**Hand-over after the visit: mini gripper for hire robots**

The customer rents out take-out robots for injection moulding machines. It wants a pneumatic mini angular gripper with two jaws, in two versions: one for round parts, one for flat-walled parts. Its units come back knocked, dirty and worn, so hirers must be able to renew the gripping faces by hand, without tools. Its own bench does the rest.

**Work**
- Parts are 25 mm across the grip and weigh up to 0.15 kg. They can be 120 °C and must not be marked.
- Each jaw grips with 6 N at 6 bar and closes in 0.02 s. Supply can reach 8 bar.
- The robot may stop 0.5 mm off centre while the part still sits in the mould. The gripper must not drag it sideways. Open, it must still clear the part by 1 mm on each side.
- One grip every ten seconds, day and night, for a year between overhauls. The hall reaches 50 °C.

**Fit**
- One 4 mm hose from a 3/2 valve, ending in an M5 fitting behind the bracket. With the air off, the gripper stands open.
- Fleet brackets are 1.5 to 6 mm thick with an 8.2 mm hole, for an M8 x 0.75 stem. Older arms use one M4 cross screw instead.
- The customer's 4 mm round magnetic switch must fit.
- Grippers stand in rows at 20 mm pitch. Each may rise 45 mm above its bracket, be 50 mm wide when open, and weigh 20 g.

**Business**
- 1,000 a year of each version.
- The customer will pay about 45 euros, which leaves us 25 for material, machining and assembly.
- We are a small machining shop with a rubber press. Tooling money for the whole job is 4,000 euros, and one fitter builds by hand, at ten minutes a gripper.

The designer's answer:

## What 6 N on a 25 mm part asks for

At a friction of 0.5, two jaws at 6 N carry 2 × 6 × 0.5 = 6 N. The part weighs 1.5 N, so the factor is four, which a fast robot needs.

The jaws swing, so a flat wall meets the upper edge of the gripping face first, about 23 mm above the pivot. That is 6 × 23 = 138 N mm per jaw, before the return spring and seal take their share. At 8 bar the air's push rises by a third. The worst load is still a hirer driving the jaws into a mould.

## Two pistons or one

| Choice | Option | Result |
|---|---|---|
| Drive | One upright 6.5 mm piston with a 45° wedge | 19.9 N is shared, 10 N per jaw: (10 × 10.7 − 34) / 23 = 3.2 N grip. A steeper wedge regains force with a longer stroke, but still moves both jaws in step and drags an off-centre part |
| | **Two opposed pistons in one cross bore** | 19.9 N per jaw, and each jaw stops when it meets the part |
| Stem | Screwed into the block | A joint to seal, and one that can work loose |
| | **One piece with the block** | More chips, no joint |
| Jaw | Die cast | The die would swallow the tooling budget |
| | **Milled from bar** | No die |
| Gripping face | Bonded or screwed on | Needs a bench, or leaves small screws to fall into a mould |
| | **Rubber buttons pushed through the jaw** | Changed by hand |

Air rises through the stem into the space between the pistons. They push the jaws' tails outward, so the pads swing inward. The jaws open across the row, which keeps each gripper narrow along it.

## Bore, lever and swing

The piston bears on the tail 10.7 mm below the pivot, and this lever changes by about 0.1 mm over the swing. A 6.5 mm bore gives 0.6 × 33.2 = 19.9 N. Seal friction is estimated at 1.1 N, and the spring takes 10.0 × 3.4 = 34 N mm. Grip on a flat wall is (18.8 × 10.7 − 34) / 23 = 7.3 N. A 6 mm bore gives 17.0 N and only 5.9 N of grip.

The stickiest seal, with 2.4 N of friction, still leaves (17.5 × 10.7 − 34) / 23 = 6.7 N, and 6.2 N on an upright round part. That sets the tail's length: at 9.5 mm these would be 5.8 and 5.4 N.

A bigger bore runs into the switch groove: at 6.5 mm, 0.7 mm of wall remains between them along the pressurised length. At 8 bar the hoop stress there is 0.8 × 3.25 / 0.7, under 4 MPa.

Each jaw swings 12° for a piston stroke of 2.2 mm. A 25 mm part needs 5 to 6°, or about 9° if it is round and lies across the pads; the rest lets one jaw follow an off-centre part. In the open position the tail rests on the slot floor. At 12° a heel above the pivot lies flat on the central web, before the seal can leave the bore.

## One spring for both jaws

A spring behind each piston would sit where the tails enter. Instead, one compression spring lies between the jaws, 3.4 mm above the pivots. At 2.3 N/mm it gives 8.5 N open and 11.8 N shut. At the piston the open value is 8.5 × 3.4 / 10.7 = 2.7 N. The seal should break out at 1.1 N, or 2.4 N with the thickest cord. That margin is thin, but a stronger spring would eat grip.

## Jaws that take knocks

The arm is 3.8 mm wide and weakest beside the spring's notch, where about 2.5 mm of depth is left. With 11 N near the top of the pad at 8 bar and 12 N from the spring, the stress there is (11 × 22 + 12 × 2.4) / (3.8 × 2.5² / 6) = 68 MPa, and about 2.5 times that, 170 MPa, at the notch's 0.2 mm root. That is 85 MPa either side of the mean in every grip; fully reversed, bare 7075-T6 bears about 160 MPa and 6061-T6 about 97. The loss to anodising is to be worked out before release. Knocks count too: 7075-T6 yields there under about 90 N at the pad's top, 6061-T6 under about 50 N.

Each jaw turns on a hardened 1.5 mm dowel pressed into both cheeks. Its worst working load comes at 8 bar with the jaws shut on nothing, when piston, spring and heel all push the jaw outward: 26.5 + 11.8 + 45 = 83 N, or 83 / (1.5 × 3.2) = 17 MPa in the jaw's bore.

## Pads for hot parts

Silicone stands 120 °C, where polyurethane softens, and without pigment it leaves no dark marks. Both pads share one outline and one pattern of four buttons, so one jaw serves both versions. The round-part pad has two crossing stepped channels; the flat-wall pad has 25 studs.

## Pieces and processes

| Piece, per gripper | Material | Process and what it asks |
|---|---|---|
| Body, 1 | aluminium 6061-T6, black anodised | Milled from flat bar, stem turned; bore reamed after the duct is drilled |
| Jaw, 2 | aluminium 7075-T6, black anodised | Profiled from flat bar, thinned from both sides, drilled |
| Arc or flat pad, 2 | silicone, 40 Shore A | Pressed in one with its buttons; the small undercuts pull out of the mould |
| Piston, 2 | brass C360 | Turned; groove and magnet pocket in one chucking |
| Return spring, 1 | hard-drawn stainless steel 304 | Coiled, ends closed and ground |
| Locknut, 1 | stainless steel 303 | Turned and tapped from hexagon bar |
| Pivot pin, 2 | stainless steel 420 | Bought, ISO 8734, 1.5 x 10 |
| Piston seal, 2 | nitrile, 50 Shore A, greased | Bought O-ring, 4.6 x 1 |
| Magnet, 2 | – | Bought, 2.5 x 3 |

## Air, switch and bracket

The stem is 12.2 mm long. A 6 mm bracket and the 2.7 mm nut leave 3.5 mm over. About 1 mm of wall remains between the M5 port's thread and the root of the M8 thread.

A 1.5 mm duct feeds the bore. At 112 mm/s the pistons draw 2 × 112 × 33.2 mm³/s, or 4.2 m/s in the duct, so it does not throttle them.

The switch lies in a 4.1 mm groove below the bore, and its lead leaves sideways under the tails. Both magnets have their north poles the same way along the bore, so the switch reads their sum.

## Building and opening it up

1. Bond the magnets, fit and grease the seals, and push a piston into each end of the bore.
2. Slide in the spring.
3. Push the pads into the jaws. Bring one jaw in from its side, where a ramp lifts the spring's end into its notch, and press in its pin. The second jaw then compresses the spring and gets its own pin.
4. Run on the locknut.

Pressing out one pin, from either face, frees that jaw and its piston.

## Check against the brief

| Target | Verdict |
|---|---|
| 6 N per jaw | To be tested. Calculated 7.3 N on a flat wall and 6.8 N on an upright round part; the stickiest seal would take about 0.6 N off, which leaves 6.7 and 6.2 N, less pin friction, still to be worked out |
| 0.15 kg | Factor four at 6 N; to be tested with the grip |
| Closing in 0.02 s | To be tested with the robot's valve and hose |
| 8 bar | Static strength met: 26.5 N per piston gives under 4 MPa at the bore and about 170 MPa at the jaw's notch, against yields of about 275 and 500 MPa. The anodised jaw's fatigue is open |
| 0.5 mm off centre, no dragging | Reach met: each jaw moves alone, and even a round part lying across the pads can be followed about 0.7 mm. The one-sided push before the second jaw arrives is to be tested |
| 1 mm clearance | At 0.5 mm off centre, met with flat pads: 1.5 mm. Arc pads have 1.2 mm on nominal sizes, to be tested: the open stop begins under 4 mm from the pivot, so an error of 0.03 mm there uses up the spare 0.2 mm. The stop must be held closer than that, or the pads made thinner |
| 120 °C parts, no marks | Silicone suits the heat; marking, and seal warmth on long holds in a 50 °C hall, to be tested |
| A year between overhauls | To be tested over 3.2 million grips, above all the spring, whose wire works between about 480 and 670 MPa in shear, and with dirt in the open jaw slots |
| Open with air off | To be tested with the thickest seal cord: 2.7 N against 2.4 N leaves 0.3 N for pin friction and a weak spring. If jaws stick, thick seals must be sorted out |
| Faces changed by hand | To be tested; no tool is needed |
| Bracket, M5, M4 screw, switch | Fits met: 8 mm stem in 8.2 mm, M5 x 0.8 port, 4.5 mm cross hole, 4.1 mm switch groove; switching points to be tested |
| 20 mm pitch | Met: 11.4 mm plates, 12.7 mm across the nut's corners |
| 45 mm high, 50 mm wide | Met: 42.1 mm high open and 44.6 mm at full closure, 41.5 mm wide |
| 20 g | About 17 g estimated; to be weighed |
| 25 euros, 4,000 euros of tooling | Not costed. Shared pieces, bar stock, bought pins and seals, and no casting die serve them |
| Ten minutes' assembly | To be timed; the gripper holds no screws |
| 1,000 a year of each version | At ten minutes each, 2,000 take the fitter 333 hours; machine hours are not worked out yet |

Three weaknesses come with this layout. Free jaws let a side load shift a held part by about 2 mm; the customer must be asked whether it can set parts down so. Loss of air drops the part, which can be 120 °C, so the instructions must allow the gripper only on a robot whose fence encloses the part's whole path. Whether all hirers have such fences is still open. The pads are parallel only when open, so a flat wall loads the top row of studs first.

design.py (build123d, millimetres) builds the pieces and their assembly, and ends with product, the parts list, where each made piece names the folder of its shop programs. Its other words: bodies: what moves as one, the first standing still; joins: how the copies of a body hold; joints: a tree, each at 0 in the pose drawn; stops: copies that meet at the end of a range; followers: pushed along until they touch; springs: their two ends; order: each copy with the way it comes from, and how far; show: about six seconds of the product at work; stands: false if it is held, hung or bolted down; mounted: what a wall, door or bench holds; comes_out: pulls right out; part_of: the larger machine; carries: the load of its use; yearly: how many are made in a year; spec: the ratings, loads, sizes and flows of such a product; drives: what moves each axis; tools: tool points with their payload.

FILE: design.py
"""Miniature wide-jaw pneumatic angular gripper, single acting and normally open, in its two versions
with arc pads (left) and with flat studded pads (right). They share every other piece.

Air rises through the shank between two opposed pistons. Each pushes the tail of one jaw outward and
so swings its pad inward. When the port is vented, one spring opens both jaws and returns the pistons.
Nothing gears the jaws to each other, so they settle on the work wherever it stands between them.
"""
from math import cos, pi, radians, sin, tan

from build123d import *


# Body. Heights count from the underside of the block.
BODY_W, BODY_D, BODY_H = 17.2, 10, 24.5
BODY_CORNER = 1.1
EDGE_BREAK = 0.15
CROSS_D, CROSS_Z = 4.5, 14.4  # ISO 273 clearance for an M4 fixing screw
SHANK_D, SHANK_PITCH, SHANK_L = 8, 0.75, 12.2  # ISO 261 M8 x 0.75
SHANK_PLAIN, SHANK_CHAMFER = 1.2, 0.6
SHANK_ALLOWANCE = 0.04  # the thread is cut this much under size, for its anodising
GROOVE_D, GROOVE_MOUTH = 4.1, 2.6  # standard C-slot for a 4 mm round cylinder switch
GROOVE_Y, GROOVE_Z = -3.2, 3  # leaves 0.7 of wall to the bore
LIP_BREAK = 0.1
SLOT_W = 4
LEDGE_X = 5.5  # floor of the slot behind the tail, which is the open stop
WEB_X, WEB_Z = 3.5, 15.3  # its deeper floor behind the hub, which is the closed stop

# Air way
PORT_D, PORT_PITCH, PORT_DEPTH = 5, 0.8, 6.6  # ISO 261 M5 air port, with 5 of full thread
PORT_CORE_D, PORT_CORE_DEPTH = 4.2, 8
PORT_MOUTH_D = 5.2
DUCT_D, DUCT_Y = 1.5, 0.4  # set back to leave 0.8 of wall behind the C-slot
BORE_D, BORE_Z = 6.5, 8.1  # H7
ENTRY_D = 6.9  # the bore's slotted ends are wider, so that a seal passes their edges uncut
ENTRY_X = 5.4  # where a cone leads the seal into the bore
LEAD_W, LEAD_ANGLE = 0.25, 30  # that cone and the other lead-ins
LEAD_L = LEAD_W / tan(radians(LEAD_ANGLE))

# Pivots
PIVOT_X, PIVOT_Z = 5.75, 18.3
SWING = 12  # degrees, each jaw
PIN_D, PIN_CHAMFER = 1.5, 0.15  # ISO 8734, m6
PIN_SEAT_D = 1.48  # 0.012 to 0.028 tight in both cheeks
PIN_RUN_D = 1.53  # running fit in the jaw
PIN_MOUTH_D = 2.1

# Jaw, measured from the body's axis and underside
JAW_T = 3.8
PLATE_X, PLATE_Z = 16.9, 34.7  # middle of the face that carries the pad
PLATE_T, PLATE_W, PLATE_H, PLATE_CORNER = 3.2, 11.4, 14.8, 0.8
PLATE_BEVEL = 0.4  # lower edge of the plate's back, each side of the arm
PLATE_BACK = PLATE_X + PLATE_T
PLATE_FOOT, PLATE_TOP = PLATE_Z - PLATE_H / 2, PLATE_Z + PLATE_H / 2
ARM_TOP_Z, ARM_TOP_ANGLE = 25.1, 7  # where the upper edge meets the plate's face
ARM_LOW_Z, ARM_LOW_ANGLE = 23.1, 15  # where the lower edge meets the plate's back
BEND_INNER_R, BEND_OUTER_R = 2.5, 5.4
ROOT_X, ROOT_R = 7.9, 4.5
TAIL_X, TAIL_Z, TAIL_R = 7.2, 7.1, 0.3
KNEE_Z, TOE_LEAN = 10.7, 18  # below the open stop the tail leans in to a toe
TOE_X = LEDGE_X - (KNEE_Z - TAIL_Z) * tan(radians(TOE_LEAN))
TOE_R = 0.5  # bears on the piston across the jaw's width, with a lever of 10.7 over the whole swing
HUB_X, HUB_R = 3.75, 2
NECK_Z, NECK_R = 15.7, 2.5  # the tail widens into the hub at 45 degrees
HEEL_LOW, HEEL_HIGH = 4.4, 5.8  # the closed stop, in heights above the pivot
HEEL_X, HEEL_R = 8, 0.2
CREST_X = 6.6  # the heel keeps its height over the spring seat
EYE_PITCH_W, EYE_PITCH_H = 6, 8.2
EYE_D = 3  # holes for the pad's buttons
EYE_MOUTH_D = 3.7  # their funnels are wider than the heads
RECESS_D = 3.8
RECESS_DEPTH = 0.6

# Return spring: 2.3 N/mm, 8.5 N open and 11.8 N shut (480 to 670 MPa), which is 2.7 to 3.8 N on each piston
SPRING_D, SPRING_WIRE, SPRING_COILS = 3.4, 0.55, 15
SPRING_FREE, SPRING_FITTED, SPRING_Z = 16.1, 12.4, 21.7
SEAT_H, SEAT_R = 3.6, 0.2  # a notch across each jaw
SEAT_RAMP = 0.9  # lifts the spring's end into the notch as the jaw goes in
WAY_W, WAY_H = 3.8, 4.4  # its oblong passage through the web
WAY_Z = SPRING_Z - 0.3  # 0.8 of room under the spring, which bows down as its seats tilt
WAY_LEAD_Z = WAY_Z - (WAY_H - WAY_W) / 2 - LEAD_W

# Piston, measured from its inner end
PISTON_D, PISTON_L, PISTON_CHAMFER = BORE_D - 0.05, 4.3, 0.2
PIP_D, PIP_L = 4.2, 0.4  # keeps the air inlet clear
LAND_L = 0.8
GLAND_D, GLAND_W = 4.75, 1.2  # 12% squeeze, as for a sliding air seal, and 75% fill
GLAND_Z = PIP_L + LAND_L + GLAND_W / 2
# The soft O-ring presses on the bore with 2.2 N, and breaks out after a dwell with 1.1 N (2.4 N with its thickest cord).
SEAL_CORD = 1
MAGNET_D, MAGNET_L, MAGNET_CHAMFER = 2.5, 3, 0.2  # neodymium, poles on its ends
POCKET_D, POCKET_DEPTH, POCKET_CHAMFER = 2.6, 3.3, 0.3

# Pads
PAD_R = 1
STEM_D = 2.8  # has room to swell in its eye as it is pushed
STEM_L = PLATE_T - RECESS_DEPTH  # the head springs out as the pad meets its plate
HEAD_D, DOME_H = 3.4, 0.8  # wetted with alcohol, a head slides through its eye with under 1 N
ARC_T, ARC_HEAD_PROUD = 1.2, 0.65
TERRACES, TERRACE_RISE, TERRACE_R = 5, 0.25, 0.5
CAP_D, CAP_R, CAP_PITCH_W, CAP_PITCH_H = 1.6, 0.2, 9.4, 11.4  # a round cap tops each mound
CHANNEL_W, CHANNEL_H = 0.9, 1.3  # floors of the two crossing V channels
TREAD_W, TREAD_H = 0.7, 0.85
FLAT_T, FLAT_HEAD_PROUD = 1.8, 0.45
STUDS, STUD_PITCH_W, STUD_PITCH_H = 5, 2.15, 2.7
STUD_D, STUD_H, STUD_R = 1.6, 0.6, 0.3

# Locknut: a thin panel nut of three threads, for 2 N m at most
NUT_AF, NUT_T = 11, 2.7
NUT_FACE_D, NUT_ANGLE = 10.6, 40
NUT_MOUTH_D, NUT_MOUTH_ANGLE = 8.1, 120
NUT_GAP = 2.9  # room for the bracket under the block

# The two grippers stand side by side.
SPACING = 57.5
STANDS = {"arc": Pos(-SPACING / 2, 0, SHANK_L), "flat": Pos(SPACING / 2, 0, SHANK_L)}

# Estimated ratings of one gripper, which is 54 high and 41 wide and closes from 29 to 22 between flat pads
WORK_BAR, MOST_BAR = 6, 8
CLOSING_SECONDS = 0.02
GRIP_NEWTONS = 6  # each pad on 25 mm work at 6 bar, after spring and friction
GRIP_LEVER = 23  # flat work meets the top row of studs and gets 7.3 N; work at the pad's middle gets 9.7 N
PAYLOAD_KG = 0.15
GRAMS = 17

ON_BASE = (Align.CENTER, Align.CENTER, Align.MIN)


def crown_x(swing):
    """Where the piston's flat crown stands when it has swung its jaw so far."""
    inward = PIVOT_X - TOE_X - TOE_R / tan(radians(90 - TOE_LEAN) / 2)
    down = PIVOT_Z - TAIL_Z - TOE_R
    return PIVOT_X - inward * cos(radians(swing)) + down * sin(radians(swing)) - TOE_R


PISTON_X = crown_x(0) - PISTON_L
STROKE = crown_x(SWING) - crown_x(0)


def block_outline():
    """The body's block, seen along the pins."""
    with BuildSketch() as outline:
        Rectangle(BODY_W, BODY_H, align=(Align.CENTER, Align.MIN))
        chamfer(outline.vertices().group_by(Axis.Y)[-1], BODY_CORNER)
    return outline.sketch


def make_body():
    """Cylinder, fork and mounting shank in one. Origin: the middle of the block's underside."""
    outline = Plane.XZ * block_outline()
    tip = Plane.XY.offset(-SHANK_L)
    with BuildPart() as body:
        extrude(outline, amount=BODY_D / 2, both=True)
        chamfer(body.faces().filter_by(Axis.Y).edges(), EDGE_BREAK)

        # Shank, air port and the duct up to the bore
        with BuildSketch(tip):
            Circle(SHANK_D / 2)
        extrude(amount=SHANK_L)
        chamfer(body.edges().sort_by(Axis.Z)[0], SHANK_CHAMFER)
        with Locations(Plane(tip.origin, z_dir=(0, 0, -1))):
            CounterSinkHole(PORT_D / 2, PORT_MOUTH_D / 2, PORT_DEPTH, 90)
            Hole(PORT_CORE_D / 2, PORT_CORE_DEPTH)
        with BuildSketch(tip):
            with Locations((0, DUCT_Y)):
                Circle(DUCT_D / 2)
        extrude(amount=SHANK_L + BORE_Z, mode=Mode.SUBTRACT)

        # Piston bore, spring passage and C-slot, from side to side
        with BuildSketch(Plane.YZ):
            with Locations((0, BORE_Z)):
                Circle(BORE_D / 2)
            with Locations((0, WAY_Z)):
                SlotOverall(WAY_H, WAY_W, rotation=90)
            with Locations((GROOVE_Y, GROOVE_Z)):
                Circle(GROOVE_D / 2)
                Rectangle(GROOVE_D, GROOVE_MOUTH, align=(Align.MAX, Align.CENTER))
            with Locations((-BODY_D / 2, GROOVE_Z)):
                RegularPolygon(GROOVE_MOUTH / 2 + LIP_BREAK, 4)
        extrude(amount=BODY_W / 2, both=True, mode=Mode.SUBTRACT)

        # In each side: the stepped jaw slot, the bore's entry, and lead-ins for jaw, seal and spring
        with BuildPart(mode=Mode.PRIVATE) as slot:
            for floor, end in ((LEDGE_X, BORE_Z), (WEB_X, WEB_Z)):
                with BuildSketch(Plane.YZ.offset(floor)):
                    SlotCenterPoint((0, BODY_H), (0, end), SLOT_W)
                extrude(amount=BODY_W / 2 - floor)
            with BuildSketch(Plane.XY.offset(BORE_Z)):
                with Locations((BODY_W / 2 - LEAD_L / 2, 0)):
                    Trapezoid(SLOT_W + 2 * LEAD_W, LEAD_L, 90 - LEAD_ANGLE, rotation=90)
            extrude(amount=BODY_H)
            with BuildSketch(Plane.YZ.offset(ENTRY_X)):
                with Locations((0, BORE_Z)):
                    Circle(ENTRY_D / 2)
            extrude(amount=BODY_W / 2 - ENTRY_X)
            for mouth, height, diameter in ((ENTRY_X, BORE_Z, ENTRY_D), (WEB_X, WAY_LEAD_Z, SEAT_H)):
                with Locations(Plane.YZ.offset(mouth - LEAD_L) * Pos(0, height)):
                    Cone(diameter / 2 - LEAD_W, diameter / 2, LEAD_L, align=ON_BASE)
        with PolarLocations(0, 2):
            add(slot.part, mode=Mode.SUBTRACT)

        # Pin seats and cross hole, chamfered on both faces
        with Locations(Plane.XZ.offset(BODY_D / 2), Plane.XZ.rotated((0, 0, 180)).offset(BODY_D / 2)):
            with Locations((-PIVOT_X, PIVOT_Z), (PIVOT_X, PIVOT_Z)):
                CounterSinkHole(PIN_SEAT_D / 2, PIN_MOUTH_D / 2, BODY_D, 90)
            with Locations((0, CROSS_Z)):
                CounterSinkHole(CROSS_D / 2, CROSS_D / 2 + EDGE_BREAK, BODY_D, 90)
    return body.part


def jaw_corners():
    """Corners and corner radii of the right jaw, open, seen along its pin, with the pivot at the origin."""
    lean = radians(SWING)
    top_slope, low_slope = tan(radians(ARM_TOP_ANGLE)), tan(radians(ARM_LOW_ANGLE))
    # Only the heel meets the web; it leans back by the swing, so that it lies flat there when shut.
    heel_low, heel_high = [(PIVOT_X - (PIVOT_X - WEB_X) * cos(lean) + height * sin(lean),
                            PIVOT_Z + (PIVOT_X - WEB_X) * sin(lean) + height * cos(lean)) for height in (HEEL_LOW, HEEL_HIGH)]
    corners = [
        ((LEDGE_X, KNEE_Z), NECK_R),
        ((TOE_X, TAIL_Z), TOE_R),
        ((TAIL_X, TAIL_Z), TAIL_R),
        ((ROOT_X, ARM_LOW_Z - (PLATE_BACK - ROOT_X) * low_slope), ROOT_R),
        ((PLATE_BACK, ARM_LOW_Z), BEND_OUTER_R),
        ((PLATE_BACK, PLATE_TOP), 0),
        ((PLATE_X, PLATE_TOP), 0),
        ((PLATE_X, ARM_TOP_Z), BEND_INNER_R),
        ((HEEL_X, ARM_TOP_Z - (PLATE_X - HEEL_X) * top_slope), NECK_R),
        ((CREST_X, heel_high[1]), NECK_R),
        (heel_high, HEEL_R),
        (heel_low, 0),
        ((HUB_X, PIVOT_Z + HUB_R * tan(lean / 2)), HUB_R),
        ((HUB_X, NECK_Z + LEDGE_X - HUB_X), HUB_R),
        ((LEDGE_X, NECK_Z), NECK_R),
    ]
    return [((x - PIVOT_X, z - PIVOT_Z), radius) for (x, z), radius in corners]


def jaw_outline():
    corners = jaw_corners()
    with BuildSketch() as outline:
        Polygon(*[corner for corner, _ in corners], align=None)
        for corner, radius in corners:
            if radius:
                fillet(outline.vertices().sort_by_distance((*corner, 0))[0], radius)
    return outline.sketch


# The face of the jaw that carries the pad, looking at the work
PAD_SEAT = Plane((PLATE_X - PIVOT_X, 0, PLATE_Z - PIVOT_Z), x_dir=(0, -1, 0), z_dir=(-1, 0, 0))


def make_jaw():
    """Tail, hub, cranked arm and pad plate in one. Origin: the middle of the pivot."""
    lever = Plane.XZ * jaw_outline()
    with BuildPart() as jaw:
        with BuildSketch(PAD_SEAT) as plate:
            Rectangle(PLATE_W, PLATE_H)
            chamfer(plate.vertices(), PLATE_CORNER)
        extrude(amount=-PLATE_T)
        with BuildSketch(Plane.XZ):
            with Locations((PLATE_BACK - PIVOT_X, PLATE_FOOT - PIVOT_Z)):
                RegularPolygon(PLATE_BEVEL, 4)
        extrude(amount=PLATE_W / 2, both=True, mode=Mode.SUBTRACT)
        extrude(lever, amount=JAW_T / 2, both=True)

        # Four eyes for the pad's buttons: a funnel in front, a recess for the head behind
        with Locations(PAD_SEAT):
            with GridLocations(EYE_PITCH_W, EYE_PITCH_H, 2, 2):
                CounterSinkHole(EYE_D / 2, EYE_MOUTH_D / 2, PLATE_T, 2 * LEAD_ANGLE)
        with BuildSketch(PAD_SEAT.offset(-PLATE_T)):
            with GridLocations(EYE_PITCH_W, EYE_PITCH_H, 2, 2):
                Circle(RECESS_D / 2)
        extrude(amount=RECESS_DEPTH, mode=Mode.SUBTRACT)

        # Pivot bore
        with Locations(Plane.XZ.offset(JAW_T / 2), Plane.ZX.offset(JAW_T / 2)):
            CounterSinkHole(PIN_RUN_D / 2, PIN_MOUTH_D / 2, JAW_T, 90)

        # Spring seat, with rounded roots and a ramp on its lower edge
        with BuildSketch(Plane.XZ):
            with Locations((SPRING_FITTED / 2 - PIVOT_X, SPRING_Z - PIVOT_Z)):
                RectangleRounded(SEAT_H, SEAT_H, SEAT_R, align=(Align.MAX, Align.CENTER))
            with Locations((HUB_X - PIVOT_X, SPRING_Z - SEAT_H / 2 - PIVOT_Z)):
                RegularPolygon(SEAT_RAMP, 4)
        extrude(amount=JAW_T / 2, both=True, mode=Mode.SUBTRACT)
    return jaw.part


def pad_base(thickness, proud):
    """A pad's sheet on z = 0, with four press-in buttons whose domed heads stand proud of the plate's back."""
    tip = -PLATE_T - proud
    rim = (HEAD_D / 2, tip + DOME_H)
    with BuildPart() as button:
        with BuildSketch(Plane.XZ):
            with BuildLine():
                Polyline((0, tip), (0, 0), (STEM_D / 2, 0), (STEM_D / 2, -STEM_L), (HEAD_D / 2, -STEM_L), rim)
                TangentArc((0, tip), rim, tangent=(1, 0))
            make_face()
        revolve(axis=Axis.Z)
    with BuildPart() as base:
        with BuildSketch():
            RectangleRounded(PLATE_W, PLATE_H, PAD_R)
        extrude(amount=thickness)
        with GridLocations(EYE_PITCH_W, EYE_PITCH_H, 2, 2):
            add(button.part)
    return base.part


def make_arc_pad():
    """Four terraced corner mounds leave two crossing V channels, which centre round work."""
    base = pad_base(ARC_T, ARC_HEAD_PROUD)
    with BuildPart() as pad:
        add(base)
        for step in range(TERRACES):
            gap_w, gap_h = CHANNEL_W + 2 * step * TREAD_W, CHANNEL_H + 2 * step * TREAD_H
            with BuildSketch(Plane.XY.offset(ARC_T + step * TERRACE_RISE)):
                with GridLocations(PLATE_W + gap_w, PLATE_H + gap_h, 2, 2):
                    RectangleRounded(PLATE_W, PLATE_H, TERRACE_R)
                RectangleRounded(PLATE_W, PLATE_H, PAD_R, mode=Mode.INTERSECT)
            extrude(amount=TERRACE_RISE)
        with BuildSketch(Plane.XY.offset(ARC_T + TERRACES * TERRACE_RISE)):
            with GridLocations(CAP_PITCH_W, CAP_PITCH_H, 2, 2):
                Circle(CAP_D / 2)
        extrude(amount=TERRACE_RISE)
        fillet(pad.edges().group_by(Axis.Z)[-1], CAP_R)
    return pad.part


def make_flat_pad():
    """A field of round studs, for flat walls."""
    base = pad_base(FLAT_T, FLAT_HEAD_PROUD)
    with BuildPart() as pad:
        add(base)
        with BuildSketch(Plane.XY.offset(FLAT_T)):
            with GridLocations(STUD_PITCH_W, STUD_PITCH_H, STUDS, STUDS):
                Circle(STUD_D / 2)
        extrude(amount=STUD_H)
        fillet(pad.edges().group_by(Axis.Z)[-1], STUD_R)
    return pad.part


def make_piston():
    """Along z from its inner end: pip, land, seal groove, skirt and flat crown"""
    with BuildPart() as piston:
        with BuildSketch(Plane.XY.offset(PIP_L)):
            Circle(PISTON_D / 2)
        extrude(amount=PISTON_L - PIP_L)
        chamfer(piston.edges().filter_by(GeomType.CIRCLE), PISTON_CHAMFER)
        Cylinder(PIP_D / 2, PIP_L, align=ON_BASE)
        with BuildSketch(Plane.XY.offset(GLAND_Z)):
            Circle(BORE_D / 2)
            Circle(GLAND_D / 2, mode=Mode.SUBTRACT)
        extrude(amount=GLAND_W / 2, both=True, mode=Mode.SUBTRACT)
        with Locations(Plane.YX):
            CounterSinkHole(POCKET_D / 2, POCKET_D / 2 + POCKET_CHAMFER, POCKET_DEPTH, 90)
    return piston.part


def make_locknut():
    """Thin hexagon nut on z = 0, coned on both faces."""
    cones_meet = NUT_FACE_D / 2 + NUT_T / 2 / tan(radians(NUT_ANGLE))
    with BuildPart() as nut:
        with BuildSketch():
            RegularPolygon(NUT_AF / 2, 6, major_radius=False)
        extrude(amount=NUT_T)
        with BuildSketch(Plane.XZ):
            Polygon((0, 0), (NUT_FACE_D / 2, 0), (cones_meet, NUT_T / 2), (NUT_FACE_D / 2, NUT_T), (0, NUT_T), align=None)
        revolve(axis=Axis.Z, mode=Mode.INTERSECT)
        with Locations(Plane.YX, Plane.XY.offset(NUT_T)):
            CounterSinkHole(SHANK_D / 2, NUT_MOUTH_D / 2, NUT_T, NUT_MOUTH_ANGLE)
    return nut.part


def make_return_spring():
    """The room that the coils take with the jaws open"""
    with BuildPart() as spring:
        with BuildSketch():
            Circle(SPRING_D / 2)
            Circle(SPRING_D / 2 - SPRING_WIRE, mode=Mode.SUBTRACT)
        extrude(amount=SPRING_FITTED)
    return spring.part


def make_pivot_pin():
    """Hardened dowel, flush with both faces; it presses out either way to free its jaw and piston."""
    with BuildPart() as pin:
        Cylinder(PIN_D / 2, BODY_D, align=ON_BASE)
        chamfer(pin.edges().filter_by(GeomType.CIRCLE), PIN_CHAMFER)
    return pin.part


def make_piston_seal():
    """The O-ring, stretched into its groove"""
    with BuildPart() as seal:
        Torus((GLAND_D + BORE_D) / 4, SEAL_CORD / 2)
    return seal.part


def make_magnet():
    """One in each piston, north poles the same way along the bore. The user's switch, at the middle of the C-slot,
    reads their sum wherever the work stands: 8 mT open, 4 mT on 25 mm work, under 1 mT shut on nothing"""
    with BuildPart() as magnet:
        Cylinder(MAGNET_D / 2, MAGNET_L, align=ON_BASE)
        chamfer(magnet.edges().filter_by(GeomType.CIRCLE), MAGNET_CHAMFER)
    return magnet.part


# The left half of a gripper is its right half, turned about the shank.
HALVES = {f"{version} {side}": stand * Rot(0, 0, turn)
          for version, stand in STANDS.items() for side, turn in (("left", 180), ("right", 0))}
AT_JAW = Pos(PIVOT_X, 0, PIVOT_Z)
AT_PAD = AT_JAW * PAD_SEAT.location
AT_PIN = Pos(PIVOT_X, BODY_D / 2, PIVOT_Z) * Rot(90, 0, 0)
AT_PISTON = Pos(PISTON_X, 0, BORE_Z) * Rot(0, 90, 0)
AT_SEAL = AT_PISTON * Pos(0, 0, GLAND_Z)
AT_MAGNET = AT_PISTON * Pos(0, 0, POCKET_DEPTH - MAGNET_L)
AT_SPRING = Pos(-SPRING_FITTED / 2, 0, SPRING_Z) * Rot(0, 90, 0)
AT_NUT = Pos(0, 0, -NUT_GAP - NUT_T)

# Copy numbers: g counts the grippers, n their halves.
GRIPPERS = [(g, version, stand) for g, (version, stand) in enumerate(STANDS.items(), 1)]
SIDES = [((n + 1) // 2, n, name, half) for n, (name, half) in enumerate(HALVES.items(), 1)]
PADS = {1: "Arc pad-1", 2: "Arc pad-2", 3: "Flat pad-1", 4: "Flat pad-2"}


def point(place, x, y, z):
    return list((place * Pos(x, y, z)).position)


def way(place, x, y, z):
    return list((place * Pos(x, y, z)).position - place.position)


def piston_newtons(bar):
    return bar / 10 * pi * BORE_D**2 / 4


def assembly_steps(g, stand):
    """One gripper: pistons first, then the spring, each padded jaw with its pin, and the locknut."""
    sides = [(n, name, half) for owner, n, name, half in SIDES if owner == g]
    steps = [{"put": [f"Body-{g}"], "from": [0, 0, 1], "travel": 5}]
    for n, name, half in sides:
        steps += [
            {"group": f"{name} piston", "steps": [
                {"put": [f"Piston-{n}"]},
                *[{"put": [copy], "from": way(half, -1, 0, 0), "travel": 6} for copy in (f"Magnet-{n}", f"Piston seal-{n}")]]},
            {"put": [f"@{name} piston"], "from": way(half, 1, 0, 0), "travel": 12}]
    steps.append({"put": [f"Return spring-{g}"], "from": way(stand, 1, 0, 0), "travel": 16})
    for n, name, half in sides:
        steps += [
            {"group": f"{name} jaw", "steps": [
                {"put": [f"Jaw-{n}"]},
                {"put": [PADS[n]], "from": way(half, -1, 0, 0), "travel": 8}]},
            {"put": [f"@{name} jaw"], "from": way(half, 1, 0, 0), "travel": 8},
            {"put": [f"Pivot pin-{n}"], "from": way(stand, 0, -1, 0), "travel": 14}]
    return steps + [{"put": [f"Locknut-{g}"], "from": [0, 0, -1], "travel": 12}]


if __name__ == "__main__":
    body, jaw, arc_pad, flat_pad = make_body(), make_jaw(), make_arc_pad(), make_flat_pad()
    piston, seal, magnet = make_piston(), make_piston_seal(), make_magnet()
    spring, pin, nut = make_return_spring(), make_pivot_pin(), make_locknut()
    assembly = Compound(children=[
        *[stand * body for stand in STANDS.values()],  # Body
        *[half * AT_JAW * jaw for half in HALVES.values()],  # Jaw
        HALVES["arc left"] * AT_PAD * arc_pad,  # Arc pad-1
        HALVES["arc right"] * AT_PAD * arc_pad,  # Arc pad-2
        HALVES["flat left"] * AT_PAD * flat_pad,  # Flat pad-1
        HALVES["flat right"] * AT_PAD * flat_pad,  # Flat pad-2
        *[half * AT_PIN * pin for half in HALVES.values()],  # Pivot pin
        *[half * AT_PISTON * piston for half in HALVES.values()],  # Piston
        *[half * AT_SEAL * seal for half in HALVES.values()],  # Piston seal
        *[half * AT_MAGNET * magnet for half in HALVES.values()],  # Magnet
        *[stand * AT_SPRING * spring for stand in STANDS.values()],  # Return spring
        *[stand * AT_NUT * nut for stand in STANDS.values()],  # Locknut
    ])

product = {
    "name": "Pneumatic mini angular gripper, arc-pad and flat-pad versions",
    "yearly": 1000,  # of each version
    "pieces": {
        "Body": {"folder": "body", "material": "aluminium 6061-T6", "finish": "black anodised", "threads": [
            {"male": True, "d": SHANK_D, "pitch": SHANK_PITCH, "from": [0, 0, -SHANK_L], "to": [0, 0, -SHANK_PLAIN]},
            {"male": False, "d": PORT_D, "pitch": PORT_PITCH, "from": [0, 0, -SHANK_L], "to": [0, 0, PORT_DEPTH - SHANK_L]}]},
        "Jaw": {"folder": "jaw", "material": "aluminium 7075-T6", "finish": "black anodised"},
        # The pads are translucent
        "Arc pad": {"folder": "arc_pad", "material": "silicone", "finish": "#dadcdd silicone"},
        "Flat pad": {"folder": "flat_pad", "material": "silicone", "finish": "#dadcdd silicone"},
        "Piston": {"folder": "piston", "material": "brass C360", "finish": "brass"},
        "Return spring": {"folder": "return_spring", "material": "stainless steel 304", "finish": "stainless steel"},
        "Locknut": {"folder": "locknut", "material": "stainless steel 303", "finish": "stainless steel", "threads": [
            {"male": False, "d": SHANK_D, "pitch": SHANK_PITCH, "from": [0, 0, 0], "to": [0, 0, NUT_T]}]},
        "Pivot pin": {"bought": "hardened dowel pin ISO 8734 1.5 x 10", "material": "stainless steel 420",
                      "finish": "stainless steel"},
        "Piston seal": {"bought": "ORING 4.6x1", "material": "rubber NBR 50 Shore A, greased"},
        "Magnet": {"bought": "MAGNET 2.5x3"},
    },
    "bodies": {
        "frame": [f"Body-{g}" for g, _, _ in GRIPPERS],
        **{f"{version} locknut": [f"Locknut-{g}"] for g, version, _ in GRIPPERS},
        **{f"{name} jaw": [f"Jaw-{n}", PADS[n]] for _, n, name, _ in SIDES},
        **{f"{name} piston": [f"Piston-{n}", f"Piston seal-{n}", f"Magnet-{n}"] for _, n, name, _ in SIDES},
    },
    "joins": [
        *[[f"Pivot pin-{n}", f"Body-{g}", "press"] for g, n, _, _ in SIDES],
        *[[PADS[n], f"Jaw-{n}", "snap"] for _, n, _, _ in SIDES],
        *[[f"Magnet-{n}", f"Piston-{n}", "glue"] for _, n, _, _ in SIDES],
    ],
    "joints": [
        *[{"name": f"{name} jaw", "type": "hinge", "on": "frame", "moves": f"{name} jaw",
           "at": point(half, PIVOT_X, 0, PIVOT_Z), "axis": way(half, 0, -1, 0), "range": [0, SWING]}
          for _, _, name, half in SIDES],
        *[{"name": f"{name} piston", "type": "slide", "on": "frame", "moves": f"{name} piston",
           "at": point(half, PISTON_X + GLAND_Z, 0, BORE_Z), "axis": way(half, 1, 0, 0), "range": [0, STROKE]}
          for _, _, name, half in SIDES],
        *[{"name": f"{version} locknut", "type": "screw", "on": "frame", "moves": f"{version} locknut",
           "at": point(stand, 0, 0, -NUT_GAP), "axis": [0, 0, 1], "pitch": SHANK_PITCH, "comes_out": True,
           "range": [round(360 * (NUT_GAP - depth) / SHANK_PITCH) for depth in (SHANK_L, SHANK_PLAIN)]}
          for _, version, stand in GRIPPERS],
    ],
    "stops": [{"joint": f"{name} jaw", "at": angle, "between": [f"Jaw-{n}", f"Body-{g}"]}
              for g, n, name, _ in SIDES for angle in (0, SWING)],
    # The spring keeps the toe of each jaw on the crown of its piston.
    "followers": [{"joint": f"{name} jaw", "between": [f"Jaw-{n}", f"Piston-{n}"], "toward": -1}
                  for _, n, name, _ in SIDES],
    "springs": [{"copy": f"Return spring-{g}",
                 "from": [f"{version} left jaw", point(stand, -SPRING_FITTED / 2, 0, SPRING_Z)],
                 "to": [f"{version} right jaw", point(stand, SPRING_FITTED / 2, 0, SPRING_Z)]}
                for g, version, stand in GRIPPERS],
    # Supply: air at 6 bar, 8 at most, from the host robot's 3/2 valve to the M5 port. Nothing in the gripper is electric.
    "drives": [{"joint": f"{name} piston", "by": [f"Body-{g}", f"Piston-{n}"], "brake": False,
                "rated": round(piston_newtons(WORK_BAR), 1), "peak": round(piston_newtons(MOST_BAR), 1),
                "speed": round(STROKE / CLOSING_SECONDS)} for g, n, name, _ in SIDES],
    "tools": [{"on": PADS[2 * g], "at": point(stand, 0, 0, PLATE_Z), "payload_kg": PAYLOAD_KG} for g, _, stand in GRIPPERS],
    "order": [step for g, _, stand in GRIPPERS for step in assembly_steps(g, stand)],
    "show": [
        *[{"move": {f"{version} left piston": out, f"{version} right piston": out}, "seconds": 0.9}
          for version in STANDS for out in (STROKE, 0)],
        *[{"move": {f"{name} piston": out for name in HALVES}, "seconds": 0.8} for out in (STROKE, STROKE, 0)],
    ],
    "carries": [{"on": [PADS[2 * g - 1], PADS[2 * g]], "newtons": round(9.81 * PAYLOAD_KG, 1)} for g, _, _ in GRIPPERS],
    "stands": False,
    "mounted": [f"Body-{g}" for g, _, _ in GRIPPERS],
    "part_of": "end-of-arm tool of a take-out robot",
    "spec": {
        "size": [None, None, round(SHANK_L + PLATE_TOP)],
        "grams": GRAMS * len(STANDS),  # both grippers, estimated
        "mates": [[f"Body-{g}", face] for g, _, _ in GRIPPERS for face in ("M8x0.75", "M5")],
        "work": [{"drive": f"{name} piston", "by": "fluid", "rated": round(piston_newtons(WORK_BAR), 1), "out": f"{name} jaw",
                  "travel": SWING, "newtons": GRIP_NEWTONS * GRIP_LEVER} for name in HALVES],
        # The air has no outlet: it fills the room between the pistons and leaves by the same port
        "flows": [{"of": "air", "bar": WORK_BAR, "bore": 1.2, "in": point(stand, 0, 0, 1 - SHANK_L),
                   "out": point(stand, 0, 0, BORE_Z - (BORE_D + PIP_D) / 4)} for _, _, stand in GRIPPERS],
        "loads": [{"in": f"Body-{g}", "bar": MOST_BAR} for g, _, _ in GRIPPERS],
    },
}
